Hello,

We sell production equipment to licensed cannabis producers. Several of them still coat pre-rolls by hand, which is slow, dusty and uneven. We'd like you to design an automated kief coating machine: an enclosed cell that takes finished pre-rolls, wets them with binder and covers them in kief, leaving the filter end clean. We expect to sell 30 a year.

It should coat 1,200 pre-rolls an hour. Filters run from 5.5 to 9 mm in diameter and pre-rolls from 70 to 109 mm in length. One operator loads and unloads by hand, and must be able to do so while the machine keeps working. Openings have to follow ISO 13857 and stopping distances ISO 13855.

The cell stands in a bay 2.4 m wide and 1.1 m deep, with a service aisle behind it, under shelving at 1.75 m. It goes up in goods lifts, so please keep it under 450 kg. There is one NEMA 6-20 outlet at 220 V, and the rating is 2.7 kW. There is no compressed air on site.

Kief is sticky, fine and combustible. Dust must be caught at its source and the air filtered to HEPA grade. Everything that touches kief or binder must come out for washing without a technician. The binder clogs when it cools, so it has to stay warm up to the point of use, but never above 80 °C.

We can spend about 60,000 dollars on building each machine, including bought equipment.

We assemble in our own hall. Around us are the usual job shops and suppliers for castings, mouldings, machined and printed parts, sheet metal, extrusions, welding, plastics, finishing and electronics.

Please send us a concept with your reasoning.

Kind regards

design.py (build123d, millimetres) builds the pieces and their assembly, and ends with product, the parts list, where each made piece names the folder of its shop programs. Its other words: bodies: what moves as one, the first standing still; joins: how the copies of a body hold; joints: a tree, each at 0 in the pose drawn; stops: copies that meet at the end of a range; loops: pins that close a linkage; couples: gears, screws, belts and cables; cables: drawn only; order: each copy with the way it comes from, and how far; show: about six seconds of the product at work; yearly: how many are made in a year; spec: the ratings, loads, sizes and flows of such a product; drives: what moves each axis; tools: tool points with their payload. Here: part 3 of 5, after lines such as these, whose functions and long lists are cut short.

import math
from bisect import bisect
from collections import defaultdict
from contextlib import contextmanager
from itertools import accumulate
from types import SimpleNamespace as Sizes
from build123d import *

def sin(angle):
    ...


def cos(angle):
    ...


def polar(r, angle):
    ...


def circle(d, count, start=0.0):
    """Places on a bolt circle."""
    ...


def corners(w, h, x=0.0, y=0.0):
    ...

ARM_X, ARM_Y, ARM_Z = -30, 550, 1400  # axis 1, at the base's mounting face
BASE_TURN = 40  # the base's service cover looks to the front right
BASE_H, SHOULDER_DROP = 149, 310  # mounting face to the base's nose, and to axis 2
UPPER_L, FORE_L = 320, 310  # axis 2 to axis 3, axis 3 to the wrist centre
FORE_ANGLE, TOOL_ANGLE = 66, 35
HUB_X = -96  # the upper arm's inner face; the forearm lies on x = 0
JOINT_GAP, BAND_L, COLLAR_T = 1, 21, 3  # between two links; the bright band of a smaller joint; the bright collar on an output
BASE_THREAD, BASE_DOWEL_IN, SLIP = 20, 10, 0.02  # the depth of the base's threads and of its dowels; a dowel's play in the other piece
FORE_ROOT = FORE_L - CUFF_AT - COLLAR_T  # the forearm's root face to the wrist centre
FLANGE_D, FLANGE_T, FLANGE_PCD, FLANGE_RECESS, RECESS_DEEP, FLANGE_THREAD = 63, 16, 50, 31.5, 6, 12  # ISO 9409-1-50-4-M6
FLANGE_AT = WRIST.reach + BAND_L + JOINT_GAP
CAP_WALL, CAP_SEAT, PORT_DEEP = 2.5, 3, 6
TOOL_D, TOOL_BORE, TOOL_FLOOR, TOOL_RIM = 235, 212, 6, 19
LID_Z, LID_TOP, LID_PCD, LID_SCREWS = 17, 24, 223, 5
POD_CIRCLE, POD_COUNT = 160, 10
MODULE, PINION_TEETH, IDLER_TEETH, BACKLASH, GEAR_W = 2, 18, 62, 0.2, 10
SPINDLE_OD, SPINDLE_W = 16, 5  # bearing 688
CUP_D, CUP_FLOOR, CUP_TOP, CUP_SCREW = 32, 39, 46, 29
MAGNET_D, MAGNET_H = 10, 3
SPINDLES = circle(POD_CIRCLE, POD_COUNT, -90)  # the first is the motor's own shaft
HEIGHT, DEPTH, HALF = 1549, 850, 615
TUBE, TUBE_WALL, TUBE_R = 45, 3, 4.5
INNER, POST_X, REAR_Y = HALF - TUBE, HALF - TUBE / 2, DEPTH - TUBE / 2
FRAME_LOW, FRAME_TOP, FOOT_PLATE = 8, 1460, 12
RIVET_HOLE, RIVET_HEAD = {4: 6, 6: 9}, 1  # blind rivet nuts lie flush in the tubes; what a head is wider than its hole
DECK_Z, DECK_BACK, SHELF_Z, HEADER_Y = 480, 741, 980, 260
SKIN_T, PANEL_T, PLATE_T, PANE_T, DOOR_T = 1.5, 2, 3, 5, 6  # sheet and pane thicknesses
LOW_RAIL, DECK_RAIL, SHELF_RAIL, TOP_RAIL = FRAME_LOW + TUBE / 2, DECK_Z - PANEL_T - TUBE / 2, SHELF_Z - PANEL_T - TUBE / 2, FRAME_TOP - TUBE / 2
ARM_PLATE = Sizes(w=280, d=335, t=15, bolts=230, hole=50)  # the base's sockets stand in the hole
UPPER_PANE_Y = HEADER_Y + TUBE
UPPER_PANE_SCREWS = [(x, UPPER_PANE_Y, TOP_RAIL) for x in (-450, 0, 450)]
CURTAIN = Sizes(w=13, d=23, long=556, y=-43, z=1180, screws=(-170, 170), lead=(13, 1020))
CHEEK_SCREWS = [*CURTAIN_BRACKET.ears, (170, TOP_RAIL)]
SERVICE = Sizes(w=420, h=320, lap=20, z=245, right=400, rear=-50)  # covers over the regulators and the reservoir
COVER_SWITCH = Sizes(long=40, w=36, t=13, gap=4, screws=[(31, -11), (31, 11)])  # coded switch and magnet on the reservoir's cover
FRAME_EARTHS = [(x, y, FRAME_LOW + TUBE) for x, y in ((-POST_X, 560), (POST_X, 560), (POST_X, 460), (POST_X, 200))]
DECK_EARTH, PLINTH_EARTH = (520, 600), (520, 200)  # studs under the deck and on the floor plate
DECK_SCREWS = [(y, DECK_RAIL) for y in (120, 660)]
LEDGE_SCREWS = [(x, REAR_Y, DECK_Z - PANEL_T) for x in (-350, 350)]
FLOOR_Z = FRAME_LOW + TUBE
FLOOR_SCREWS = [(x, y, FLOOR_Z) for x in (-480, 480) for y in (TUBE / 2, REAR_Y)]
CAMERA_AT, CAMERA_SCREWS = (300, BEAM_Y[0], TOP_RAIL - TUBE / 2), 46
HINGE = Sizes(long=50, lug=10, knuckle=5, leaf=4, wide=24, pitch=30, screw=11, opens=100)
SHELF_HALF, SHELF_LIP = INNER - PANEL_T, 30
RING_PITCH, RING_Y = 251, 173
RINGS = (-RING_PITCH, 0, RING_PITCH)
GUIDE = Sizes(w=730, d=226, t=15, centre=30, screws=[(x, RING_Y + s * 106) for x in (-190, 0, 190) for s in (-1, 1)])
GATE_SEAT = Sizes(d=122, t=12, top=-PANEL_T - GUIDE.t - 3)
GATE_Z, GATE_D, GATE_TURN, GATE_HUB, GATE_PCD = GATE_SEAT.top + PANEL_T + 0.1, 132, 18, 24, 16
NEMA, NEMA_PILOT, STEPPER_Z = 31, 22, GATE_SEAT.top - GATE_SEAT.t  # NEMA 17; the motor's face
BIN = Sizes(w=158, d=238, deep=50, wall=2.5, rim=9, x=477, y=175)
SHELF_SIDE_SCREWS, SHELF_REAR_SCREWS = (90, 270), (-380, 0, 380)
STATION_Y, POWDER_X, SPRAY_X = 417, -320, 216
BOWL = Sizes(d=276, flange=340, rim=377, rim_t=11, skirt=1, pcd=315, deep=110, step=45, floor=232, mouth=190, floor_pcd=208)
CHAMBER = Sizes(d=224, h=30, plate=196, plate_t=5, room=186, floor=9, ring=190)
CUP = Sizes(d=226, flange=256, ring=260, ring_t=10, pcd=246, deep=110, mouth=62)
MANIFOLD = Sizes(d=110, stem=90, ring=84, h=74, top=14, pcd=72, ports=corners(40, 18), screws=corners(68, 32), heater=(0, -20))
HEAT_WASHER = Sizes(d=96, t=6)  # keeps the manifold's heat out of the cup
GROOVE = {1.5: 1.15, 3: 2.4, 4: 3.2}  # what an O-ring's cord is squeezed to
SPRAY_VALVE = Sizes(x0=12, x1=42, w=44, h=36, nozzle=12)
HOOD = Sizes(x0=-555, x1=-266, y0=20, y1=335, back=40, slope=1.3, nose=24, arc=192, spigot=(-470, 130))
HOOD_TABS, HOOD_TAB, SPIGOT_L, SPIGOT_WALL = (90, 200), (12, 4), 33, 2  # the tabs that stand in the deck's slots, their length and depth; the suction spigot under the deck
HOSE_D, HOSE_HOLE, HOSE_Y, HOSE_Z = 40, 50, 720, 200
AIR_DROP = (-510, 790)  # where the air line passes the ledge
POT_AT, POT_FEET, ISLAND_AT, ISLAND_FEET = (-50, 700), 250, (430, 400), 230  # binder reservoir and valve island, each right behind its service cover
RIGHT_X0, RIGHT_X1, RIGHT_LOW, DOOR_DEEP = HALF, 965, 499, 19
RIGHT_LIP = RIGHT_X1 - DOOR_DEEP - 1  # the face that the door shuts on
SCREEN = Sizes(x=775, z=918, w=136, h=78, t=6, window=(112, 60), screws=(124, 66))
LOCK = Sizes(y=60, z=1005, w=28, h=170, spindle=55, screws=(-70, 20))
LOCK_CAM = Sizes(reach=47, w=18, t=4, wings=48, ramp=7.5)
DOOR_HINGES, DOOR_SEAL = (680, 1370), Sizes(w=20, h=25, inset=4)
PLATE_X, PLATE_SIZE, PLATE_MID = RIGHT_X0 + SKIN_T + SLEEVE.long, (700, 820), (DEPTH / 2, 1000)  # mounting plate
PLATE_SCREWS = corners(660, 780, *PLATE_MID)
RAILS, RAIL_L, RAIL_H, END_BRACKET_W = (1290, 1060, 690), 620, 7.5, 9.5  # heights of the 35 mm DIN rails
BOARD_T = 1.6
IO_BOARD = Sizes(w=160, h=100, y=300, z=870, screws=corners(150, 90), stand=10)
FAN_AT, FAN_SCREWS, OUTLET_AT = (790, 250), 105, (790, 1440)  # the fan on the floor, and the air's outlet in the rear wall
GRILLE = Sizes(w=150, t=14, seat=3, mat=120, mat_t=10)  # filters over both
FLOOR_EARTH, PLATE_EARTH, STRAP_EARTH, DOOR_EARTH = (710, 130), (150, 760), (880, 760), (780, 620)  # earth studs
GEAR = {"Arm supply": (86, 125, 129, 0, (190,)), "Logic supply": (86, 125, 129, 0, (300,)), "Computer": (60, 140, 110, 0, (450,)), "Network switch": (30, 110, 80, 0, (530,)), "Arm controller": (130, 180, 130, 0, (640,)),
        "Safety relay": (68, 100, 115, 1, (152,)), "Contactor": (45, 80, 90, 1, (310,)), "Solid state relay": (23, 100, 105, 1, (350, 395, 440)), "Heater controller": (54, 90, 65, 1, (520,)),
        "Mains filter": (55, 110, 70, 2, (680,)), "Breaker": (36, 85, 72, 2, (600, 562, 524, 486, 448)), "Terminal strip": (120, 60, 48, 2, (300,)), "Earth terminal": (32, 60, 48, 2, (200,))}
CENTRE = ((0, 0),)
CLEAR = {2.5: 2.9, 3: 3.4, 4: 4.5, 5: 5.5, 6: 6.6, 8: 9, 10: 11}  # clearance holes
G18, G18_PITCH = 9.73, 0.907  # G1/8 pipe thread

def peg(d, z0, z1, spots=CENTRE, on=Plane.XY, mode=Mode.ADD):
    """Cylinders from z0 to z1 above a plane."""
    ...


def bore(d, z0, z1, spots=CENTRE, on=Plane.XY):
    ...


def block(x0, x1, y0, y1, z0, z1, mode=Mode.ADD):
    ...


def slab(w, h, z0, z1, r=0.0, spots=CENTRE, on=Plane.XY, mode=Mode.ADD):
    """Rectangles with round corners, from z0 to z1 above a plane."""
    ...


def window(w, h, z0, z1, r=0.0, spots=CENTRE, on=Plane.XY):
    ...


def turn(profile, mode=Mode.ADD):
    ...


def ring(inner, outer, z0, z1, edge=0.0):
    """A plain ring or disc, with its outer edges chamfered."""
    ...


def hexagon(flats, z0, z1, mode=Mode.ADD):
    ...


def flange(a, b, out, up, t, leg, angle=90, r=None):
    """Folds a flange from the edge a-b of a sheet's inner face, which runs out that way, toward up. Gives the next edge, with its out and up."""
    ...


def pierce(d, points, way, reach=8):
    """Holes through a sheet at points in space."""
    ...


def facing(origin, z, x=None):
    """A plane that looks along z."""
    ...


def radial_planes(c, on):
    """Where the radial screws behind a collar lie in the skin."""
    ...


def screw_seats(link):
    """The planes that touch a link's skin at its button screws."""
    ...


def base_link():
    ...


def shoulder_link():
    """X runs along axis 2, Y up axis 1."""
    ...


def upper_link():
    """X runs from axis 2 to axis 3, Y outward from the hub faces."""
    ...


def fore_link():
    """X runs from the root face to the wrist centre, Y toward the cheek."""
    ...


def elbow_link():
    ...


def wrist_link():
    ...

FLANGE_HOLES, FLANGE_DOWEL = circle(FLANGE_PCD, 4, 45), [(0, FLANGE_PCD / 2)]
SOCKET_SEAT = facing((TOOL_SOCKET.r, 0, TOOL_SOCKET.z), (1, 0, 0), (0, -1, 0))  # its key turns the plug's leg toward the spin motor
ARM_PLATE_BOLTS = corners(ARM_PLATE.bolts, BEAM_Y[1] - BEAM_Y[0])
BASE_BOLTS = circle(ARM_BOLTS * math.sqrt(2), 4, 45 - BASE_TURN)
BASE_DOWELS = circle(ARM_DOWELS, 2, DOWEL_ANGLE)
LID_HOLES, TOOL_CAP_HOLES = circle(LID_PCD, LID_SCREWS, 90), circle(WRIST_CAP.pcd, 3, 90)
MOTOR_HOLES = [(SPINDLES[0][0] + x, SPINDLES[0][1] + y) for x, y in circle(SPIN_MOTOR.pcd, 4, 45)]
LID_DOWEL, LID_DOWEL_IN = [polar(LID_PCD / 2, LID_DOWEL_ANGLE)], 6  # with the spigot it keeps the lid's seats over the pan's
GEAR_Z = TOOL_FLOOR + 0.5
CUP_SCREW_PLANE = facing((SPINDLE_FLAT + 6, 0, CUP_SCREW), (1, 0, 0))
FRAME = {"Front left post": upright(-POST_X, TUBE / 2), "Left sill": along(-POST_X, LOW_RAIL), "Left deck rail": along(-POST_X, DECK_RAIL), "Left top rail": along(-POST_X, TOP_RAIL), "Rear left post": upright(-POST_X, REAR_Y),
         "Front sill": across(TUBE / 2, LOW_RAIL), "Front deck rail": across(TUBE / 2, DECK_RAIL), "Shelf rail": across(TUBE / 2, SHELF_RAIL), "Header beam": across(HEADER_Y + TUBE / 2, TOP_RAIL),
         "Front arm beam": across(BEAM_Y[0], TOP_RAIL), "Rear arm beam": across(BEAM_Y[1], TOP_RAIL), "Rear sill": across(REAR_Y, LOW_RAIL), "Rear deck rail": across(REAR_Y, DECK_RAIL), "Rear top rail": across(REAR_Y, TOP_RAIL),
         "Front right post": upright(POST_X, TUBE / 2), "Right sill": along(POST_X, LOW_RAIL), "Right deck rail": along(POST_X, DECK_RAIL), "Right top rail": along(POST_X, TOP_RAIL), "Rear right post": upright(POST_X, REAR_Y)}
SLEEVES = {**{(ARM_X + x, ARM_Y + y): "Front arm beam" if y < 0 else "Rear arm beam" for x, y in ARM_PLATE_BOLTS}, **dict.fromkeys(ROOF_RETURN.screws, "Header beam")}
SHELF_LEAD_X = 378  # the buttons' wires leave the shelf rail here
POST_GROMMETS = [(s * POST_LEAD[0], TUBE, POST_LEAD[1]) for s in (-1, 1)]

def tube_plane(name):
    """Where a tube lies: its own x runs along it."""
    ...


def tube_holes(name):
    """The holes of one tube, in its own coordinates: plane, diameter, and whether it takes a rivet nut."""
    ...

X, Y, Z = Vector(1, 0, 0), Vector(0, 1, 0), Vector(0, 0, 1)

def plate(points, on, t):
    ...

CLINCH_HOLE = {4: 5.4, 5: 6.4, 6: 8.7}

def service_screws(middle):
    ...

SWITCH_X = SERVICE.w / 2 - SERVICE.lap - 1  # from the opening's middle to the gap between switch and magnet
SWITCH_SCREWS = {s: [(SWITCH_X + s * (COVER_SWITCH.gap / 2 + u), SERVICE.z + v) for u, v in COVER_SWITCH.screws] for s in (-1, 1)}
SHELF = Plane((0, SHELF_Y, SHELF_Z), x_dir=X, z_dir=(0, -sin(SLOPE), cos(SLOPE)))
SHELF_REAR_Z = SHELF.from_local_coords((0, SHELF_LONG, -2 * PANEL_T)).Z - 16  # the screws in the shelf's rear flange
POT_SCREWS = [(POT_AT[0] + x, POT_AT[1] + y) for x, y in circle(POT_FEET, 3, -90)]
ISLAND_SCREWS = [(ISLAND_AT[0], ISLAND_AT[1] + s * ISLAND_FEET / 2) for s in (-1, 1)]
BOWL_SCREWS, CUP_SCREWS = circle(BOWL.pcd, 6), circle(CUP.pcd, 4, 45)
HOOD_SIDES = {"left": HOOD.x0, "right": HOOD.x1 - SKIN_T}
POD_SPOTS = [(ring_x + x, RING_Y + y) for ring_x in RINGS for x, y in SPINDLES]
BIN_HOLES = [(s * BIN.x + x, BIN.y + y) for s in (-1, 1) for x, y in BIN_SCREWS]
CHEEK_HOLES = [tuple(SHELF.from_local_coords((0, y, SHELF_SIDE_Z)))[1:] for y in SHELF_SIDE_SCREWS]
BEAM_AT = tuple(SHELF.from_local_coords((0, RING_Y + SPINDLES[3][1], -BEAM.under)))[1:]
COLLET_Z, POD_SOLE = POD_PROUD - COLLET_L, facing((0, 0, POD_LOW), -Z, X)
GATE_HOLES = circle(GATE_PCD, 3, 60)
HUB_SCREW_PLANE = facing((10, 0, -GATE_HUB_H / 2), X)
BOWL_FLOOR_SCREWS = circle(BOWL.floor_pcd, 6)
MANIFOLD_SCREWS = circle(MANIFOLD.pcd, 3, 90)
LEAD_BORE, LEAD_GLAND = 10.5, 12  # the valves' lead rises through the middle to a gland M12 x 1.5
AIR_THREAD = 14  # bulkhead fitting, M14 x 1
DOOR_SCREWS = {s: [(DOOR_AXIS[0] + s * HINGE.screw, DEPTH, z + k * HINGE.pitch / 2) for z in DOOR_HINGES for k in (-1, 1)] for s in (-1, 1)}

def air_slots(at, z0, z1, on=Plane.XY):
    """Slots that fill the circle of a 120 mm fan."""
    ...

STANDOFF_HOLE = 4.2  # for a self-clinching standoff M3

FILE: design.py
def make_control_door():
    t, b, x = SKIN_T, 2 * SKIN_T, RIGHT_X1 - SKIN_T
    y0, y1, z0, z1 = b, DEPTH - b, RIGHT_LOW + b, HEIGHT - b
    with BuildPart() as door:
        block(x, RIGHT_X1, y0, y1, z0, z1)
        for a, c, way in (((y0, z0), (y0, z1), -Y), ((y1, z0), (y1, z1), Y), ((y0, z0), (y1, z0), -Z), ((y0, z1), (y1, z1), Z)):
            flange((x, *a), (x, *c), way, -X, t, DOOR_DEEP - b)
        pierce(CLEAR[4], DOOR_SCREWS[1], Y, 2)
        pierce(CLEAR[4], [(x, LOCK.y, LOCK.z + z) for z in LOCK.screws], X, 2)
        pierce(5, [(x, *DOOR_EARTH)], X, 2)
        pierce(19.2, [(x, LOCK.y, LOCK.z + LOCK.spindle)], X, 2)
    return door.part


RAIL_SCREWS = [(PLATE_MID[0] + s * (RAIL_L / 2 - 8), z) for z in RAILS for s in (-1, 1)]
IO_SCREWS = [(IO_BOARD.y + y, IO_BOARD.z + z) for y, z in IO_BOARD.screws]


def make_mounting_plate():
    with BuildPart() as sheet:
        slab(*PLATE_SIZE, 0, PLATE_T, 5, [PLATE_MID], Plane.YZ)
        for d, spots in ((CLEAR[6], PLATE_SCREWS), (CLINCH_HOLE[5], RAIL_SCREWS), (5, [PLATE_EARTH]), (STANDOFF_HOLE, IO_SCREWS)):
            bore(d, 0, PLATE_T, spots, Plane.YZ)
    return sheet.part


def make_din_rail():
    """EN 60715, 35 x 7.5; it runs along x."""
    h = RAIL_H
    with BuildPart() as rail:
        half = [(13.5, 0), (13.5, h - 1), (17.5, h - 1), (17.5, h), (12.5, h), (12.5, 1)]
        plate(half + [(-y, z) for y, z in half[::-1]], Plane.YZ.offset(-RAIL_L / 2), RAIL_L)
        bore(CLEAR[5], 0, 1, [(s * (RAIL_L / 2 - 8), 0) for s in (-1, 1)])
    return rail.part


RAIL_CLIP = [(17.5, RAIL_H), (17.5, RAIL_H - 1), (16.8, RAIL_H - 1), (17.5, 3)]


def terminals(name, side):
    w, h, *_ = GEAR[name]
    count = int(w // 11)
    return [((k - (count - 1) / 2) * 10, side * (h / 2 - 7)) for k in range(count)]


def make_gear(name):
    """A unit for the DIN rail, with its clip and a row of terminals on each shoulder; z = 0 is the mounting plate."""
    w, h, deep, _, _ = GEAR[name]
    shoulder = deep - 14
    with BuildPart() as unit:
        half = [*RAIL_CLIP, (h / 2, 3), (h / 2, shoulder), (h / 2 - 14, shoulder), (h / 2 - 14, deep, -2)]
        plate(half + [(-y, *rest) for y, *rest in half[::-1]], Plane.YZ.offset(-w / 2), w)
        bore(7, shoulder - 4, shoulder, terminals(name, 1) + terminals(name, -1))
    return unit.part


def make_end_bracket():
    """Keeps the heavy units from sliding along the rail."""
    with BuildPart() as bracket:
        half = [*RAIL_CLIP, (25, 3), (25, 20), (12, 35)]
        plate(half + [(-y, z) for y, z in half[::-1]], Plane.YZ.offset(-END_BRACKET_W / 2), END_BRACKET_W)
    return bracket.part


def make_io_board():
    with BuildPart() as board:
        slab(IO_BOARD.w, IO_BOARD.h, 0, BOARD_T)
        bore(3.2, 0, BOARD_T, IO_BOARD.screws)
    return board.part


def make_touch_panel():
    s = SCREEN
    with BuildPart() as panel:
        slab(s.w, s.h, 0, s.t, 7)
        chamfer(panel.faces().sort_by(Axis.Z)[-1].edges(), 1)
        slab(s.window[0] - 1, s.window[1] - 1, -30, 0, 2)
        bore(3, 0, s.t - 1, corners(*s.screws))
    return panel.part


def make_fan():
    with BuildPart() as fan:
        slab(120, 120, 0, 25, 6)
        bore(116, 0, 25)
        peg(44, 0, 23)
        block(-59, 59, -2, 2, 0, 3)
        block(-2, 2, -59, 59, 0, 3)
        bore(4, 0, 25, corners(FAN_SCREWS, FAN_SCREWS))
    return fan.part


def make_filter_grille():
    """Holds its mat against the wall, outside the cabinet."""
    g, screws = GRILLE, corners(FAN_SCREWS, FAN_SCREWS)
    with BuildPart() as grille:
        slab(g.w, g.w, 0, g.t, 8)
        chamfer(grille.faces().sort_by(Axis.Z)[-1].edges(), 2)
        bore(g.mat, 0, g.mat_t)
        air_slots((0, 0), g.mat_t, g.t)
        bore(CLEAR[4], 0, g.seat, screws)
        bore(10, g.seat, g.t, screws)
    return grille.part


def make_door_seal():
    """Sticks on the cabinet's lips; the door squeezes it by a quarter, and it keeps the lock's cam pressed on its lip. It is hollow."""
    s = DOOR_SEAL
    w, h = DEPTH - 2 * s.inset, HEIGHT - RIGHT_LOW - 2 * s.inset
    with BuildPart() as seal:
        slab(w, h, 0, s.h, s.w + 4)
        window(w - 2 * s.w, h - 2 * s.w, 0, s.h, 4)
        fillet(seal.faces().sort_by(Axis.Z)[-1].edges(), s.w / 2 - 1)
    return seal.part


def make_isolator():
    """The contact block, behind the wall."""
    with BuildPart() as switch:
        slab(48, 48, -SKIN_T - 60, -SKIN_T, 3)
        bore(4, -SKIN_T, -12, [(-18, 0), (18, 0)])
        bore(8, -SKIN_T, -20)
    return switch.part


def make_isolator_knob():
    with BuildPart() as knob:
        peg(8.05, -20, 3)
        ring(0, 28, 3, 9, 1)
        slab(10, 44, 9, 26, 4)
    return knob.part


def make_lock_plate():
    """Swing handle: z = 0 on the door, the spindle on the origin."""
    with BuildPart() as escutcheon:
        slab(LOCK.w, LOCK.h, 0, 9, 8, [(0, -LOCK.spindle)])
        peg(19, -16, 0)
        bore(10.1, -16, 9)
        bore(4, 0, 8, [(0, z - LOCK.spindle) for z in LOCK.screws])
    return escutcheon.part


LOCK_REACH = RIGHT_X1 - RIGHT_LIP + SKIN_T  # the door's face to the back of the lip


def make_lock_handle():
    with BuildPart() as handle:
        slab(20, 140, 9.1, 20, 8, [(0, -58)])
        peg(10, -LOCK_REACH, 9.1)
        slab(7, 7, -LOCK_REACH - 3.8, -LOCK_REACH)
        bore(5, -LOCK_REACH - 3.8, -LOCK_REACH + 8)
    return handle.part

def make_lock_cam():
    """Its bent wings run under the lip, and draw the door on to its seal."""
    c, top = LOCK_CAM, -LOCK_REACH
    face = [(-c.wings / 2, top - c.ramp), (-c.w / 2, top), (c.w / 2, top), (c.wings / 2, top - c.ramp)]
    with BuildPart() as cam:
        plate(face + [(y, z - c.t) for y, z in face[::-1]], Plane.YZ.offset(-c.reach), c.reach / 2)
        peg(2 * c.reach, top, top - c.ramp - c.t, mode=Mode.INTERSECT)
        slab(c.reach, c.w, top - c.t, top, 6, [(11 - c.reach / 2, 0)])
        window(7.1, 7.1, top - c.t, top)
    return cam.part


def make_hinge_leaf(packing):
    """The door's half of a stop hinge about z; the leaves lie toward -y. packing: what lies between the frame and this leaf."""
    h, x = HINGE, HINGE.screw * (2 if packing else 1)
    face, mid = h.leaf - h.knuckle - 1, h.long / 5
    with BuildPart() as leaf:
        block(0, x + 6, face - h.leaf, face, -h.long / 2, h.long / 2)
        bore(2 * h.knuckle + 1, -h.long, h.long)
        peg(2 * h.knuckle, -mid + 0.2, mid - 0.2)
        block(1, 8, face - h.leaf, face, -mid + 0.2, mid - 0.2)
        bore(5.1, -mid, mid)
        pierce(4, [(x, face - 6, s * h.pitch / 2) for s in (-1, 1)], Y, 6)
    return leaf.part


def make_hinge(packing):
    """The frame's half; the open door bears on its two lugs."""
    h = HINGE
    face, mid, end = h.leaf - h.knuckle - 1, h.long / 5, h.long / 2 + h.lug
    stop = [(r * cos(h.opens) + (h.knuckle + 1) * sin(h.opens), r * sin(h.opens) - (h.knuckle + 1) * cos(h.opens)) for r in (3, 13)]
    with BuildPart() as leaf:
        block(-h.wide, -1, face - h.leaf - packing, face, -end, end)
        bore(2 * h.knuckle + 1, -mid, mid)
        for s in (-1, 1):
            peg(2 * h.knuckle, s * mid, s * end)
            plate([*stop, (-7, 11), (-7, face - 1), (-2, face - 1)], Plane.XY.offset(s * (end - h.lug / 2 + 0.5) - h.lug / 2 + 0.5), h.lug - 1)
        peg(5, -mid, mid)
        pierce(CLEAR[4], [(-h.screw, face - packing / 2, s * h.pitch / 2) for s in (-1, 1)], Y, h.leaf + packing / 2)
    return leaf.part


# ---------------------------------------------------------------- small bought parts
RIVET_NUT = {4: (4.7, 4.5, 8.7), 6: (7.2, 6.5, 11.2)}  # bore of the neck, length of the thread, depth once set
WELD_FLANGE = 1.5


def make_socket_screw(m, long):
    d = {2.5: 4.5, 3: 5.5, 4: 7, 5: 8.5, 6: 10, 8: 13, 10: 16}[m]
    with BuildPart() as screw:
        turn([(0, -long), (m, -long, -0.12 * m), (m, 0), (d, 0), (d, m, -0.1 * m), (0, m)])
        hexagon(0.8 * m, 0.45 * m, m, Mode.SUBTRACT)
    return screw.part


def button_head(m, z):
    d, h = {3: 5.7, 4: 7.6, 5: 9.5, 6: 10.5}[m], 0.55 * m
    turn([(0, z), (d, z), (d, z + 0.15 * h), (0.8 * d, z + 0.7 * h), (0.45 * d, z + h), (0, z + h)])
    hexagon(0.62 * m, z + 0.4 * h, z + h, Mode.SUBTRACT)


def make_button_screw(m, long):
    with BuildPart() as screw:
        turn([(0, -long), (m, -long, -0.12 * m), (m, 0), (0, 0)])
        button_head(m, 0)
    return screw.part


def make_panel_screw(long):
    """M6 button head with a captive washer of 18 mm."""
    with BuildPart() as screw:
        turn([(0, -long), (6, -long, -0.6), (6, 0), (18, 0), (18, 1.6, -0.4), (0, 1.6)])
        button_head(6, 1.6)
    return screw.part


def make_countersunk_screw(m, long):
    with BuildPart() as screw:
        turn([(0, -long), (m, -long, -0.1 * m), (m, -0.62 * m), (2.24 * m, 0), (0, 0)])
        hexagon(0.62 * m, -0.45 * m, 0, Mode.SUBTRACT)
    return screw.part


def make_set_screw(m, long):
    with BuildPart() as screw:
        turn([(0, -long), (m, -long, -0.12 * m), (m, 0), (0, 0)])
        hexagon(m / 2, -1.5, 0, Mode.SUBTRACT)
    return screw.part


def make_nut(m, flats, high):
    with BuildPart() as nut:
        hexagon(flats, 0, high)
        bore(m, 0, high)
    return nut.part


def make_clinch_nut(m, d, high):
    with BuildPart() as nut:
        turn([(m, -0.9), (CLINCH_HOLE[m], -0.9), (CLINCH_HOLE[m], 0), (d, 0), (d, high), (m, high)])
    return nut.part


def make_rivet_nut(m):
    """As set in a tube's wall: its small head lies flush, its neck is folded behind the wall."""
    hole, (neck, thread, behind) = RIVET_HOLE[m], RIVET_NUT[m]
    fold = -TUBE_WALL - 1.2
    with BuildPart() as nut:
        turn([(m, -behind), (hole - 0.1, -behind, -0.4), (hole - 0.1, fold), (1.35 * hole, fold), (1.35 * hole, -TUBE_WALL), (hole, -TUBE_WALL), (hole, -RIVET_HEAD / 2), (hole + RIVET_HEAD, 0), (neck, 0), (neck, thread - behind), (m, thread - behind)])
    return nut.part


def make_flange_nut(m, d, flats):
    """DIN 6923."""
    with BuildPart() as nut:
        turn([(0, 0), (d, 0), (d, 1), (flats, 1.8), (0, 1.8)])
        hexagon(flats, 0, m)
        bore(m, 0, m)
    return nut.part


def make_stop_nut():
    """ISO 7040 M5."""
    with BuildPart() as nut:
        hexagon(8, 0, 4.7)
        ring(5, 7.5, 4.7, 6.2)
        bore(5, 0, 4.7)
    return nut.part


def make_weld_stud():
    """The lug is clamped on its wide flange."""
    with BuildPart() as stud:
        turn([(0, 0), (12, 0), (12, WELD_FLANGE), (5, WELD_FLANGE), (5, 12, -0.4), (0, 12)])
    return stud.part


def make_thumb_screw():
    """DIN 464 M6 x 12."""
    with BuildPart() as screw:
        turn([(0, -12), (6, -12, -0.6), (6, 0), (12, 0), (12, 10), (24, 10, -0.5), (24, 15, -0.5), (0, 15)])
    return screw.part


def make_thumb_nut():
    """Knurled nut M5; its collar lies on z = 0."""
    with BuildPart() as nut:
        turn([(5, 0), (10, 0), (10, 7.5), (20, 7.5, -0.5), (20, 11.5, -0.5), (5, 11.5)])
    return nut.part


def make_o_ring(inner, cord):
    with BuildPart() as seal:
        Torus((inner + cord) / 2, cord / 2)
    return seal.part


def make_hose_cuff():
    """z = 0 is the spigot's end, which stretches it by a twentieth; the hose is screwed into the other half."""
    with BuildPart() as cuff:
        turn([(HOSE_D - 2, -25, -1.5), (HOSE_D + 6, -25), (HOSE_D + 6, 25), (HOSE_D + 0.6, 25), (HOSE_D + 0.6, 0), (HOSE_D - 2, 0)])
    return cuff.part


def make_sleeve(inner, outer, long):
    """A spacer, standoff, dowel, magnet or bearing ring."""
    with BuildPart() as sleeve:
        bevel = (-0.3,) * (outer - inner > 2)
        turn([(inner, 0, *bevel * bool(inner)), (outer, 0, -0.3), (outer, long, -0.3), (inner, long, *bevel * bool(inner))])
    return sleeve.part


def make_foot(d, high, m, stud):
    with BuildPart() as foot:
        turn([(0, -high), (d, -high, 1), (d, 0, -1), (m, 0), (m, stud, -0.6), (0, stud)])
    return foot.part


def make_levelling_foot():
    with BuildPart() as foot:
        turn([(0, -FRAME_LOW), (44, -FRAME_LOW, 1), (44, -5, -1), (12, -5), (12, 45, -0.6), (0, 45)])
        hexagon(19, -5, 0)
    return foot.part


def make_push_in_fitting():
    """G1/8 for 8 mm tube."""
    with BuildPart() as fitting:
        turn([(6, -6), (G18, -6), (G18, 0), (13.8, 0), (13.8, 18.5), (11, 18.5), (11, 21), (8, 21), (8, 2.5), (6, 2.5)])
        hexagon(14, 0, 5)
        bore(6, 0, 5)
    return fitting.part


def make_bulkhead_fitting():
    with BuildPart() as fitting:
        turn([(0, -14), (AIR_THREAD, -14), (AIR_THREAD, 0), (16, 0), (16, 36, -1), (0, 36)])
        hexagon(22, 0, 14)
        bore(8.2, -14, 36)
    return fitting.part


def make_gland():
    with BuildPart() as gland:
        turn([(0, -9), (20, -9), (20, 0), (22, 0), (22, 27, 6), (0, 27)])
        hexagon(25, 0, 6.5)
        hexagon(25, 10, 19)
        bore(13, -9, 27)
    return gland.part


def make_small_gland():
    with BuildPart() as gland:
        turn([(0, -8), (LEAD_GLAND, -8), (LEAD_GLAND, 17), (14, 17), (14, 22, 3), (0, 22)])
        hexagon(15, 0, 3.5)
        hexagon(15, 5.5, 17)
        bore(6.5, -8, 22)
    return gland.part


def make_grommet(inner, hole, t):
    with BuildPart() as grommet:
        turn([(inner, -t - 2), (hole + 2, -t - 2), (hole + 2, -t), (hole, -t), (hole, 0), (hole + 5, 0), (hole + 5, 2, 1), (inner, 2)])
    return grommet.part


LUG_T, LUG_TUBE, LUG_END = 1.7, 4.8, 16


def make_earth_lug():
    """Ring terminal for 4 mm2 and M5; the wire leaves along x."""
    barrel = facing((0, 0, LUG_TUBE / 2), X)
    with BuildPart() as lug:
        peg(8.5, 0, LUG_T)
        block(0, LUG_END - 6, -2, 2, 0, LUG_T)
        peg(LUG_TUBE - 0.1, LUG_END - 8, LUG_END, on=barrel)
        bore(3.1, LUG_END - 7, LUG_END, on=barrel)
        bore(5.3, 0, LUG_T)
    return lug.part


def make_push_button():
    with BuildPart() as button:
        turn([(0, -26), (14, -26), (14, -15), (16, -15), (16, 0), (18, 0), (18, 2, -1), (12, 2), (12, 5, 1.5), (0, 5)])
    return button.part


def make_release_button():
    """Its cap lies 5 deep in a collar, where only a fingertip reaches it."""
    with BuildPart() as button:
        turn([(0, -26), (14, -26), (14, -15), (16, -15), (16, 0), (24, 0), (24, 10, -1), (18, 10), (18, 2), (12, 2), (12, 5, 1.5), (0, 5)])
    return button.part


def make_key_switch():
    with BuildPart() as switch:
        turn([(0, -26), (14, -26), (14, -15), (16, -15), (16, 0), (19, 0), (19, 6, -1), (0, 6)])
        window(2, 8, -4, 6)
    return switch.part


def make_cover_switch():
    """Switch or magnet: z = 0 on the sheet, and its face on x = 0."""
    c = COVER_SWITCH
    with BuildPart() as switch:
        slab(c.long, c.w, 0, c.t, 2, [(c.long / 2, 0)])
        bore(4, 0, c.t - 3, c.screws)
    return switch.part


def make_stop_button_body():
    with BuildPart() as collar:
        turn([(0, -47), (20, -47), (20, -13), (22, -13), (22, 0), (29.5, 0), (29.5, 11, -1), (0, 11)])
    return collar.part


def make_stop_button_head():
    with BuildPart() as head:
        turn([(0, 11), (22, 11), (22, 20), (40, 20, 1), (40, 36, 6), (14, 39), (0, 39)])
    return head.part


def make_stop_button_contacts():
    with BuildPart() as contacts:
        slab(30, 38, -47, -16, 2)
        bore(20, -47, -16)
    return contacts.part


def make_camera():
    with BuildPart() as camera:
        slab(CAMERA_SCREWS + 12, 30, 0, 3, 3)
        slab(32, 30, 3, 22, 3)
        peg(16, 22, 30)
        bore(CLEAR[4], 0, 3, [(s * CAMERA_SCREWS / 2, 0) for s in (-1, 1)])
    return camera.part


def make_interlock():
    """Magnetic guard lock: z = 0 on the post, its face toward +x."""
    with BuildPart() as lock:
        block(-17.5, 10.5, -28, 28, 0, 30)
        block(-10, 10, -42, 42, 0, 4)
        bore(CLEAR[4], 0, 4, [(0, -35), (0, 35)])
    return lock.part


def make_interlock_target():
    with BuildPart() as target:
        slab(26, 56, 0, 12, 3)
        bore(4, 0, 9, [(0, -20), (0, 20)])
    return target.part


def make_door_handle():
    with BuildPart() as handle:
        plate([(-55, 0), (-41, 0), (-41, 26, 6), (41, 26, 6), (41, 0), (55, 0), (55, 36, 14), (-55, 36, 14)], Plane.YZ.offset(-8), 16)
        bore(4, 0, 10, [(0, -48), (0, 48)])
    return handle.part


def make_mains_plug():
    """NEMA 6-20P, lying on its side along x."""
    with BuildPart() as plug:
        block(0, 55, -17, 17, 0, 34)
        fillet(plug.edges().filter_by(Axis.X), 10)
        block(-17, 0, -9.5, -3, 20, 21.5)
        block(-17, 0, 6.5, 8, 17.5, 24)
        peg(4.8, 0, 21, on=facing((0, 0, 9), -X))
    return plug.part


# ---------------------------------------------------------------- assembly: where each copy stands, what it moves with, how it is joined, and when it goes in
PLACES, BODIES, JOINS, BENCH = defaultdict(list), defaultdict(list, cell=[]), [], [[]]
JOINTS, STOPS, LOOPS, COUPLES, MOTORS = [], [], [], [], []
FLIP, HOME = Rot(180, 0, 0), Pos()


def xyz(vector):
    return [round(v, 5) + 0 for v in vector]


def up(at):
    return at.z_axis.direction


def lift(z):
    return Pos(0, 0, z)


def toward(point, way, x=None):
    return facing(point, way, x).location


def place(piece, at, body="cell", **joins):
    """Adds a copy and gives its name. A join is written how=copy, or how=[copies]."""
    PLACES[piece].append(at)
    name = f"{piece}-{len(PLACES[piece])}"
    BODIES[body].append(name)
    JOINS.extend([name, other, how] for how, others in joins.items() for other in ([others] if isinstance(others, str) else others))
    return name


def bring(names, *moves):
    """The next step of the order; the moves lead from the place outward."""
    way = {"path": [xyz(m) for m in moves]} if len(moves) > 1 else {"from": xyz(moves[0].normalized()), "travel": round(moves[0].length)} if moves else {}
    BENCH[-1].append({"put": names, **way})
    return names


def fit(piece, at, *moves, body="cell", **joins):
    return bring([place(piece, at, body, **joins)], *moves)[0]


def fasten(piece, at, spots=CENTRE, travel=40, body="cell", **joins):
    """Screws, nuts or pins that come from the z of a location."""
    return bring([place(piece, at * Pos(x, y), body, **joins) for x, y in spots], up(at) * travel)


def bolt(piece, points, way, over=0.0, travel=25, *further, body="cell", **joins):
    """The same at points in space; their heads stand off by what they clamp."""
    return bring([place(piece, toward(Vector(p) + way * over, way), body, **joins) for p in points], way * travel, *further)


@contextmanager
def group(name, *moves):
    """What is built aside, and then goes in as one."""
    BENCH.append([])
    yield
    steps = BENCH.pop()
    BENCH[-1].append({"group": name, "steps": steps})
    bring(["@" + name], *moves)


def hinge(name, on, moves, at, way, **words):
    JOINTS.append({"name": name, "type": "hinge", "on": on, "moves": moves, "at": xyz(at), "axis": xyz(way), **words})


def copies(piece, shape):
    return [at * shape for at in PLACES[piece]]


# ---------------------------------------------------------------- assembly: arm
def lying(origin, x, y):
    return Plane(origin, x_dir=x, z_dir=x.cross(y)).location


AXIS_2 = Vector(ARM_X, ARM_Y, ARM_Z - SHOULDER_DROP)
AXIS_3 = Vector(0, ARM_Y, AXIS_2.Z - UPPER_L)
FORE_WAY, TOOL_WAY = Vector(0, -sin(FORE_ANGLE), -cos(FORE_ANGLE)), Vector(0, -sin(TOOL_ANGLE), cos(TOOL_ANGLE))
WRIST_CENTRE = AXIS_3 + FORE_WAY * FORE_L
WRIST_BEND = 180 - TOOL_ANGLE - FORE_ANGLE
LINKS = {"base": (base_link(), lying((ARM_X, ARM_Y, ARM_Z), -Z, Vector(*polar(1, -BASE_TURN)))), "shoulder": (shoulder_link(), lying(AXIS_2, X, Z)), "upper arm": (upper_link(), lying((HUB_X, ARM_Y, AXIS_2.Z), -Z, -X)),
         "elbow": (elbow_link(), lying(AXIS_3, X, FORE_WAY)), "forearm": (fore_link(), lying(WRIST_CENTRE - FORE_WAY * FORE_ROOT, FORE_WAY, -X)), "wrist": (wrist_link(), lying(WRIST_CENTRE, X, TOOL_WAY))}
FLANGE = toward(WRIST_CENTRE + TOOL_WAY * FLANGE_AT, TOOL_WAY, X)
TOOL = FLANGE * lift(FLANGE_T)
TOOL_PLUG_AT = FLANGE * SOCKET_SEAT.location
JOINT_SPEED = 180


def axis(number, link, k, on, moves, way, low, high):
    """One axis: the link and the seat that hold its motor, the bodies, and its range from the pose."""
    s, face = LINKS[link][0].seats[k]
    return Sizes(name=f"axis {number}", s=s, at=LINKS[link][1] * face.location, on=on, moves=moves, way=way, range=[low, high])


# The ranges are the arm's own; in the cell the controller also keeps it off the guards, the shelf and itself
AXES = [axis(1, "base", 0, "cell", "shoulder", Z, -170, 170),
        axis(2, "shoulder", 0, "shoulder", "upper arm", -X, -65, 160),
        axis(3, "elbow", 0, "elbow", "upper arm", -X, -135 - FORE_ANGLE, 141 - FORE_ANGLE),
        axis(4, "elbow", 1, "elbow", "forearm", FORE_WAY, -200, 200),
        axis(5, "wrist", 0, "wrist", "forearm", -X, -135 - WRIST_BEND, 135 - WRIST_BEND),
        axis(6, "wrist", 1, "wrist", "tool", TOOL_WAY, -360, 360)]
CHAIN = ["cell", "shoulder", "upper arm", "elbow", "forearm", "wrist", "tool"]


def place_link(name, piece, body, cap_piece=None, collar_piece=None):
    """A link with its caps, its collar and the screws that show."""
    link, at = LINKS[name]
    parts = [(piece, at), *(("Strap screw", at * on.location) for on in screw_seats(link))]
    for cap, on in link.ports:
        parts += [(cap_piece, at * on.location), *(("Cover screw", at * on.location * Pos(x, y, CAP_SEAT)) for x, y in circle(cap.pcd, 3, 90))]
    if link.collar:
        parts += [(collar_piece, at * link.collar[1].location * lift(COLLAR_T) * FLIP), *((collar_piece + " screw", at * on.location) for on in radial_planes(*link.collar))]
    return [place(*part, body) for part in parts]


def place_joint(a):
    s, (parent, child) = a.s, sorted((a.on, a.moves), key=CHAIN.index)
    halves = [place(f"Motor housing {s.name}", a.at, a.on), place(f"Reducer output {s.name}", a.at, a.moves)]
    hinge(a.name, parent, child, (a.at * lift(s.top)).position, a.way, range=a.range)
    MOTORS.append({"joint": a.name, "by": halves, "rated": s.rated, "peak": s.peak, "speed": JOINT_SPEED, "brake": True})
    return halves


def place_arm():
    """The arm as it comes out of its crate."""
    links = (("base", "Arm base", "cell", "Port cap"), ("shoulder", "Shoulder", "shoulder", None, "Neck"), ("upper arm", "Upper arm", "upper arm", "Port cap"),
             ("elbow", "Elbow", "elbow", "Elbow cap"), ("forearm", "Forearm", "forearm", "Cheek cap", "Cuff"), ("wrist", "Wrist", "wrist", "Wrist cap"))
    return [*(name for link in links for name in place_link(*link)), *(name for a in AXES for name in place_joint(a)), place("Tool flange", FLANGE, "tool")]


def fit_tool():
    """Ten spindles, geared to one idler; the first is the motor's own shaft. The tool comes off whole, by four screws under its cap and the plug on the flange.
    Every screw in it goes in with thread lock."""
    n, bodies = TOOL_WAY, [f"spindle {k + 1}" for k in range(POD_COUNT)]
    places = [TOOL * Pos(x, y) * Rot(0, 0, 180 + 180 / PINION_TEETH + (1 + IDLER_TEETH / PINION_TEETH) * (360 * k / POD_COUNT - 90)) for k, (x, y) in enumerate(SPINDLES)]

    def bearing(k, z, seat, way):
        return bring([place("Spindle bearing outer", places[k] * lift(z), "tool", press=seat), place("Spindle bearing inner", places[k] * lift(z), bodies[k])], way * 15)[1]
    fit("Dowel 6x12", TOOL * Pos(*FLANGE_DOWEL[0], -7), n * 20, body="tool", press="Tool flange-1")
    with group("tool", n * 30):
        pan = fit("Tool body", TOOL, body="tool")
        fit("Dowel 8x16", TOOL, n * 30, body="tool", press=pan)
        fasten("Dowel 4x10", TOOL * lift(TOOL_RIM - LID_DOWEL_IN), LID_DOWEL, 20, "tool", press=pan)
        motor, *shafts = bring([place("Spin motor", TOOL * Pos(*SPINDLES[0]), "tool"), place("Spin motor shaft", places[0], bodies[0])], n * -50)
        fasten("Countersunk screw M3x12", TOOL * lift(TOOL_FLOOR), MOTOR_HOLES, 45, "tool")
        for k in range(1, POD_COUNT):
            inner = bearing(k, 0, pan, -n)
            shafts.append(fit("Spindle", places[k], n * -45, body=bodies[k], press=inner))
        idler = fit("Idler", TOOL * lift(GEAR_Z), n * 40, body="idler")
        pinions = bring([place("Pinion", at * lift(GEAR_Z), body) for at, body in zip(places, bodies)], n * 40)
        with group("tool lid", n * 30):
            lid = fit("Tool lid", TOOL, body="tool")
            for k in range(POD_COUNT):
                bearing(k, LID_TOP - SPINDLE_W, lid, n)
        fasten("Button screw M4x12", TOOL * lift(LID_TOP), LID_HOLES, 30, "tool")
        for at, body in zip(places, bodies):
            with group(body + " cup", n * 30):
                cup = fit("Pod cup", at, body=body)
                fit("Magnet", at * lift(CUP_FLOOR - MAGNET_H), n * 20, body=body, glue=cup)
            fasten("Set screw M3x6", at * CUP_SCREW_PLANE.location, travel=10, body=body)
    fasten("Countersunk screw M6x16", TOOL * lift(TOOL_FLOOR), FLANGE_HOLES, 45, "tool")
    fit("Tool cap", TOOL * lift(LID_TOP), n * 30, body="tool")
    fasten("Cap screw M3x10", TOOL * lift(LID_TOP + CAP_SEAT), TOOL_CAP_HOLES, 30, "tool")
    fasten("Tool plug", TOOL_PLUG_AT, travel=20, body="tool")
    hinge("idler", "tool", "idler", TOOL.position, n)
    COUPLES.append({"follows": "idler", "drive": bodies[0], "ratio": -PINION_TEETH / IDLER_TEETH, "between": [idler, pinions[0]]})
    for at, body, pinion in zip(places, bodies, pinions):
        hinge(body, "tool", body, at.position, n)
        COUPLES.extend([{"follows": body, "drive": "idler", "ratio": -IDLER_TEETH / PINION_TEETH, "between": [pinion, idler]}] * (body != bodies[0]))
    MOTORS.append({"joint": bodies[0], "by": [motor, shafts[0]], "rated": 0.2, "peak": 0.6, "speed": 6000})


def fit_arm():
    top = Pos(ARM_X, ARM_Y, ARM_Z)
    with group("arm", Z * -30, Y * 900):
        bring(place_arm())
        fasten("Dowel 6x20", top * lift(-BASE_DOWEL_IN), BASE_DOWELS, 30, press="Arm base-1")
        fit("Arm plate", top, Z * 30)
        fasten("Cap screw M10x30", top * lift(ARM_PLATE.t), BASE_BOLTS)  # with thread lock
        fit_tool()
    fasten("Cap screw M8x60", Pos(ARM_X, ARM_Y, FRAME_TOP), ARM_PLATE_BOLTS, 70)


# ---------------------------------------------------------------- assembly: cell
SHEET_SCREW, FRAME_SCREW = "Panel screw M6x12", "Panel screw M6x16"
SIDES = {-1: "sender", 1: "receiver"}
FRAME_STUDS = [toward(Vector(p) + Z * WELD_FLANGE, Z, Y) for p in FRAME_EARTHS]
DECK, BED, SPRAY = lift(DECK_Z), Pos(POWDER_X, STATION_Y, DECK_Z), Pos(SPRAY_X, STATION_Y, DECK_Z)
BED_FLOOR = BED * lift(-BOWL.deep - SKIN_T)
SPIGOT_END = DECK_Z - PANEL_T - SPIGOT_L
DECK_STUD, PLINTH_STUD = toward((*DECK_EARTH, DECK_Z - PANEL_T), -Z, -Y), toward((*PLINTH_EARTH, FLOOR_Z + PLATE_T), Z, Y)
POST = SPRAY * lift(HEAT_WASHER.t - CUP.deep)  # the manifold's foot
AIR_PORTS, BINDER_PORTS = MANIFOLD.ports[::2], MANIFOLD.ports[1::2]
POT, ISLAND = Pos(*POT_AT, FLOOR_Z + PLATE_T), Pos(*ISLAND_AT, FLOOR_Z + PLATE_T) * Rot(0, 0, 90)


def fit_frame():
    """Welded in a jig: the left side, the cross members, the right side."""
    def touch(a, b):
        return any(Edge.make_line(*FRAME[b]).distance_to(end) < TUBE / 2 + 0.1 for end in FRAME[a])
    for k, name in enumerate(FRAME):
        way = Y if "left" in name.lower() or name == "Rear right post" else X
        fit(name, tube_plane(name).location, *[way * 60] * bool(k), weld=[f"{other}-1" for other in list(FRAME)[:k] if touch(name, other) or touch(other, name)])
    for name in (name for name in FRAME if "post" in name):
        foot, head = FRAME[name]
        fit("Foot plate", Pos(foot) * lift(-FOOT_PLATE), Z * -20, weld=name + "-1")
        fit("Levelling foot", Pos(foot) * lift(-FOOT_PLATE), Z * -60)
        if "Front" in name:
            fit("Post cap", Pos(head), Z * 20, weld=name + "-1")
    for (x, y), beam in SLEEVES.items():
        fit("Beam sleeve", Pos(x, y, FRAME_TOP - TUBE + TUBE_WALL), Z * 50, weld=beam + "-1")
    for name in FRAME:
        for m, hole in RIVET_HOLE.items():
            for at in (tube_plane(name).location * on.location for on, d, nut in tube_holes(name) if nut and d == hole):
                fit(f"Rivet nut M{m}", at, up(at) * 15, stake=name + "-1")
    for at in FRAME_STUDS:
        fit("Weld stud", at * lift(-WELD_FLANGE), Z * 20, weld="Left sill-1" if at.position.X < 0 else "Right sill-1")
        fit_lug(at)


def fit_lug(at, body="cell"):
    """The paint is masked under it."""
    fit("Earth lug", at, up(at) * 20, body=body)
    fasten("Earth nut", at * lift(LUG_T), travel=20, body=body)


def fit_earth(at, t, sheet, body="cell"):
    fit("Earth stud", at * lift(-t), up(at) * -20, body=body, press=sheet)
    fit_lug(at, body)


def fit_ring(piece, cord, at, spots=CENTRE):
    """O-rings on the floor of their grooves."""
    fasten(piece, at * lift(GROOVE[cord] / 2), spots, 15)


def fit_cuff(end, way, spigot):
    fit("Hose cuff", toward(end, way), way * 35, press=spigot)


def fit_gland(point, way, t, travel=20):
    """way: from the wall toward the gland's dome."""
    fit("Cable gland", toward(point, way), way * 20)
    fit("Gland nut", toward(Vector(point) - way * t, -way), way * -travel)


def fit_stations():
    floor, under, post, cup_floor = lift(FLOOR_Z + PLATE_T), FLIP * lift(PANEL_T), POST, SPRAY * lift(-CUP.deep)
    with group("floor", Z * 8, Y * -900):
        sheet = fit("Floor plate", lift(FLOOR_Z))
        bolt("Clinch nut M6", [(x, y, FLOOR_Z) for x, y in POT_SCREWS + ISLAND_SCREWS], -Z, travel=10, press=sheet)
        fit_earth(PLINTH_STUD, PLATE_T, sheet)
        fit("Reservoir", POT, Z * 20)
        fit("Valve island", ISLAND, Z * 20)
        fasten("Button screw M6x10", floor * lift(3), POT_SCREWS + ISLAND_SCREWS, 300)
    for screw in FLOOR_SCREWS:
        bolt(FRAME_SCREW, [screw], Z, PLATE_T, 25, Y * math.copysign(60, screw[1] - DEPTH / 2))
    with group("deck", Z * 200, Y * 900):
        deck = fit("Deck", DECK)
        spigot = fit("Deck spigot", Pos(*HOOD.spigot, SPIGOT_END), Z * -20, weld=deck)  # TIG, all round
        fit_earth(DECK_STUD, PANEL_T, deck)
        with group("spray station", Z * 160):
            manifold = fit("Spray manifold", post)
            fit("Manifold heater", post * Pos(*MANIFOLD.heater), Z * -60, glue=manifold)  # in heat-conducting cement
            fasten("Small gland", post * lift(MANIFOLD.h), travel=20)
            fit_ring("Port seal", 1.5, post * lift(MANIFOLD.h - GROOVE[1.5]), MANIFOLD.ports)
            fit_ring("Stem seal", 3, post * FLIP * lift(-GROOVE[3]))
            for angle in (0, 180):
                valve = post * lift(MANIFOLD.h) * Rot(0, 0, angle)
                fit("Spray valve", valve, Z * 20)
                fasten("Cap screw M4x40", valve * lift(SPRAY_VALVE.h - 4), [p for p in MANIFOLD.screws if p[0] > 0], 50)
            fasten("Push-in fitting", post * FLIP, [(x, -y) for x, y in AIR_PORTS], 20)
            fasten("Heated hose", post * FLIP, [(x, -y) for x, y in BINDER_PORTS], 20)
            fit("Manifold washer", cup_floor, Z * -70)
            cup = fit("Spray cup", SPRAY, Z * -180)
            fasten("Button screw M5x16", cup_floor * FLIP * lift(SKIN_T), [(x, -y) for x, y in MANIFOLD_SCREWS], 70)
        fit("Spray ring", SPRAY * lift(SKIN_T), Z * 20)
        fasten("Button screw M4x8", SPRAY * under, CUP_SCREWS, 20)
        fit_cuff((*HOOD.spigot, SPIGOT_END), -Z, spigot)
    for s in (-1, 1):
        bolt(FRAME_SCREW, [(s * INNER, y, z) for y, z in DECK_SCREWS], X * -s, PANEL_T, 20, Z * -60, X * (200 * s))
    fit("Cup liner", SPRAY, Z * 160, rests=cup)
    with group("fluid bed", Z * 200):  # it lifts out whole to be emptied and washed; its flange is bare underneath, and lies on the earthed deck
        fit("Air chamber", BED_FLOOR)
        fit_ring("Bed seal", 3, BED_FLOOR * lift(-CHAMBER.plate_t - GROOVE[3]))
        fit("Porous plate", BED_FLOOR, Z * 20)
        fit("Powder bowl", BED, Z * 20, rests=deck)
        fasten("Button screw M4x10", BED * lift(-BOWL.deep), BOWL_FLOOR_SCREWS, 140)
        fasten("Push-in fitting", BED_FLOOR * FLIP * lift(CHAMBER.h), travel=20)
        fit("Bowl rim", BED * lift(SKIN_T), Z * 20)
        fasten("Button screw M3x8", BED * FLIP, BOWL_SCREWS, 20)
    with group("hood", Z * 60):
        hood = fit("Hood", DECK, rests=deck)
        for side, x in HOOD_SIDES.items():
            fit(f"Hood {side} side", DECK * Pos(x, 0), X * (-20 if side == "left" else 20), weld=hood, rests=deck)  # TIG from outside, ground flush
    ledge = fit("Rear ledge", DECK * lift(-PANEL_T), Y * 150)
    bolt(FRAME_SCREW, LEDGE_SCREWS, Z, PLATE_T)
    fit("Grommet", DECK * Pos(*AIR_DROP, PLATE_T - PANEL_T), Z * 20, snap=ledge)


def fit_gate(number, x):
    """A stepper under the middle of a ring turns the gate that its ten pods rest on; it finds its zero against the spacers."""
    at, n, body = SHELF.location * Pos(x, RING_Y), SHELF.z_dir, f"gate {number}"
    with group(body, n * -40):
        motor = bring([place("Gate motor", at * lift(STEPPER_Z)), place("Gate motor shaft", at * lift(STEPPER_Z), body)])
        fit("Gate seat", at, n * 30)
        with group(body + " with hub", n * 30):
            fit("Gate", at * lift(GATE_Z), body=body)
            fit("Gate hub", at * lift(GATE_Z - PANEL_T), n * -20, body=body)
            fasten("Button screw M3x8", at * lift(GATE_Z), GATE_HOLES, 20, body)
        fasten("Set screw M3x8", at * lift(GATE_Z - PANEL_T) * HUB_SCREW_PLANE.location, travel=65, body=body)
        fasten("Gate spacer", at * lift(GATE_SEAT.top), corners(NEMA, NEMA), 30)
    fasten("Button screw M3x35", at, corners(NEMA, NEMA))
    hinge(body, "cell", body, at.position, n, range=[0, GATE_TURN])
    MOTORS.append({"joint": body, "by": motor, "rated": 0.1, "peak": 0.14, "speed": 360})

def fit_shelf():
    at, n = SHELF.location, SHELF.z_dir
    for s in SIDES:
        *ears, top = [(s * INNER, y, z) for y, z in CHEEK_SCREWS]
        fit("Cheek", Pos(s * (INNER - PANEL_T / 2) - PANEL_T / 2, 0), X * (-10 * s), Y * 43, Z * -55, Y * 900)
        bolt(FRAME_SCREW, [top], X * -s, PANEL_T)
        fit("Curtain bracket", Pos(s * (SHELF_HALF - PANEL_T / 2) - PANEL_T / 2, 0), Y * -80)
        bolt(FRAME_SCREW, ears, X * -s, 2 * PANEL_T)
        bolt("Curtain grommet", [(s * INNER, *CURTAIN.lead)], X * -s, 2 * PANEL_T, 15, snap=f"Front {'left' if s < 0 else 'right'} post-1")
    rear = [(x, UPPER_PANE_Y, SHELF_REAR_Z) for x in SHELF_REAR_SCREWS]
    with group("loading shelf", Y * 5, Z * 15, Y * 900):
        shelf = fit("Shelf", at)
        for s in (-1, 1):
            bolt("Clinch nut M6", [(s * SHELF_HALF, y, z) for y, z in CHEEK_HOLES], X * -s, PANEL_T, 10, press=shelf)
        bolt("Clinch nut M6", rear, -Y, PANEL_T, 10, press=shelf)
        fit("Pod guide", at * lift(-PANEL_T), n * -50)
        fasten("Button screw M5x12", at, GUIDE.screws, 20)
        for k, x in enumerate(RINGS):
            fit_gate(k + 1, x)
    for s, end in SIDES.items():
        bolt(SHEET_SCREW, [(s * INNER, y, z) for y, z in CHEEK_HOLES], X * s, travel=60)
        bolt("Beam " + end, [(s * INNER, *BEAM_AT)], X * s, travel=80)
        bolt("Beam nut", [(s * SHELF_HALF, *BEAM_AT)], X * -s)
    fit("Upper pane", Pos(0, UPPER_PANE_Y), Y * 20, Z * -60, Y * 600)
    bolt(FRAME_SCREW, UPPER_PANE_SCREWS + rear, Y, PANE_T)
    for point, tube in zip([(SHELF_LEAD_X, TUBE, SHELF_RAIL), *POST_GROMMETS], ("Shelf rail-1", "Front left post-1", "Front right post-1")):
        fit("Grommet", toward(point, Y), Y * 15, snap=tube)


def load_shelf():
    at, n = SHELF.location, SHELF.z_dir
    for s in (-1, 1):
        fit("Bin", at * Pos(s * BIN.x, BIN.y), n * 55, X * (-20 * s), n * 40, Y * -400)
    fasten("Button screw M3x6", at * lift(BIN.wall), BIN_HOLES, 20)
    for k, s in enumerate((-1, 1)):
        fit("Bin liner", at * Pos(s * BIN.x, BIN.y), n * 55, X * (-20 * s), n * 40, Y * -400, rests=f"Bin-{k + 1}")
    for k, spot in enumerate(POD_SPOTS):
        body, seat = f"pod {k + 1}", at * Pos(*spot)
        with group(body, n * 75, Y * -400):
            pod = fit("Pod", seat, body=body)
            fasten("Pod armature", seat * POD_SOLE.location, travel=25, body=body)
            fit("Collet", seat * lift(COLLET_Z), n * 30, body=body, snap=pod)
        # It lies loose in its hole, and a hand lifts it out; its way down through the open gate, on the tool, is no joint
        JOINTS.append({"name": body, "type": "turn-slide", "on": "cell", "moves": body, "at": xyz(seat.position), "axis": xyz(n), "range": [0, 70], "comes_out": True})
        STOPS.append({"joint": body + ".slide", "at": 0, "between": [pod, f"Gate-{k // POD_COUNT + 1}"]})


SERVICE_AT = {"Right panel": toward((HALF + PANEL_T, SERVICE.right, 0), X, Y), "Rear panel": toward((SERVICE.rear, DEPTH + PANEL_T, 0), Y, -X)}


def fit_pot_cover(at):
    """Taking it off opens its switch, which cuts the reservoir's heater and lets its pressure go."""
    def half(piece, s, y):
        fit(piece, toward((SERVICE.rear + SWITCH_X + s * COVER_SWITCH.gap / 2, y, SERVICE.z), -Y, X * s), Y * -20)
        bolt("Button screw M4x10", [(SERVICE.rear + x, y, z) for x, z in SWITCH_SCREWS[s]], Y, PANEL_T)
    half("Cover switch", 1, DEPTH)
    with group("pot cover", Y * 30):
        fit("Pot cover", at)
        half("Cover magnet", -1, DEPTH + PANEL_T)


def fit_panel(piece, at, way, screws, t=PANEL_T):
    with group(piece.lower(), way * 30):
        panel = fit(piece, at)
        if cover := SERVICE_AT.get(piece):
            fasten("Clinch nut M6", cover * lift(-PANEL_T) * Rot(0, 180, 0), service_screws(0), 10, press=panel)
            fit_pot_cover(cover) if piece == "Rear panel" else fit("Service cover", cover, way * 20)
            fasten("Thumb screw", cover * lift(PANEL_T), service_screws(0), 20)
    bolt(FRAME_SCREW, screws, way, t)
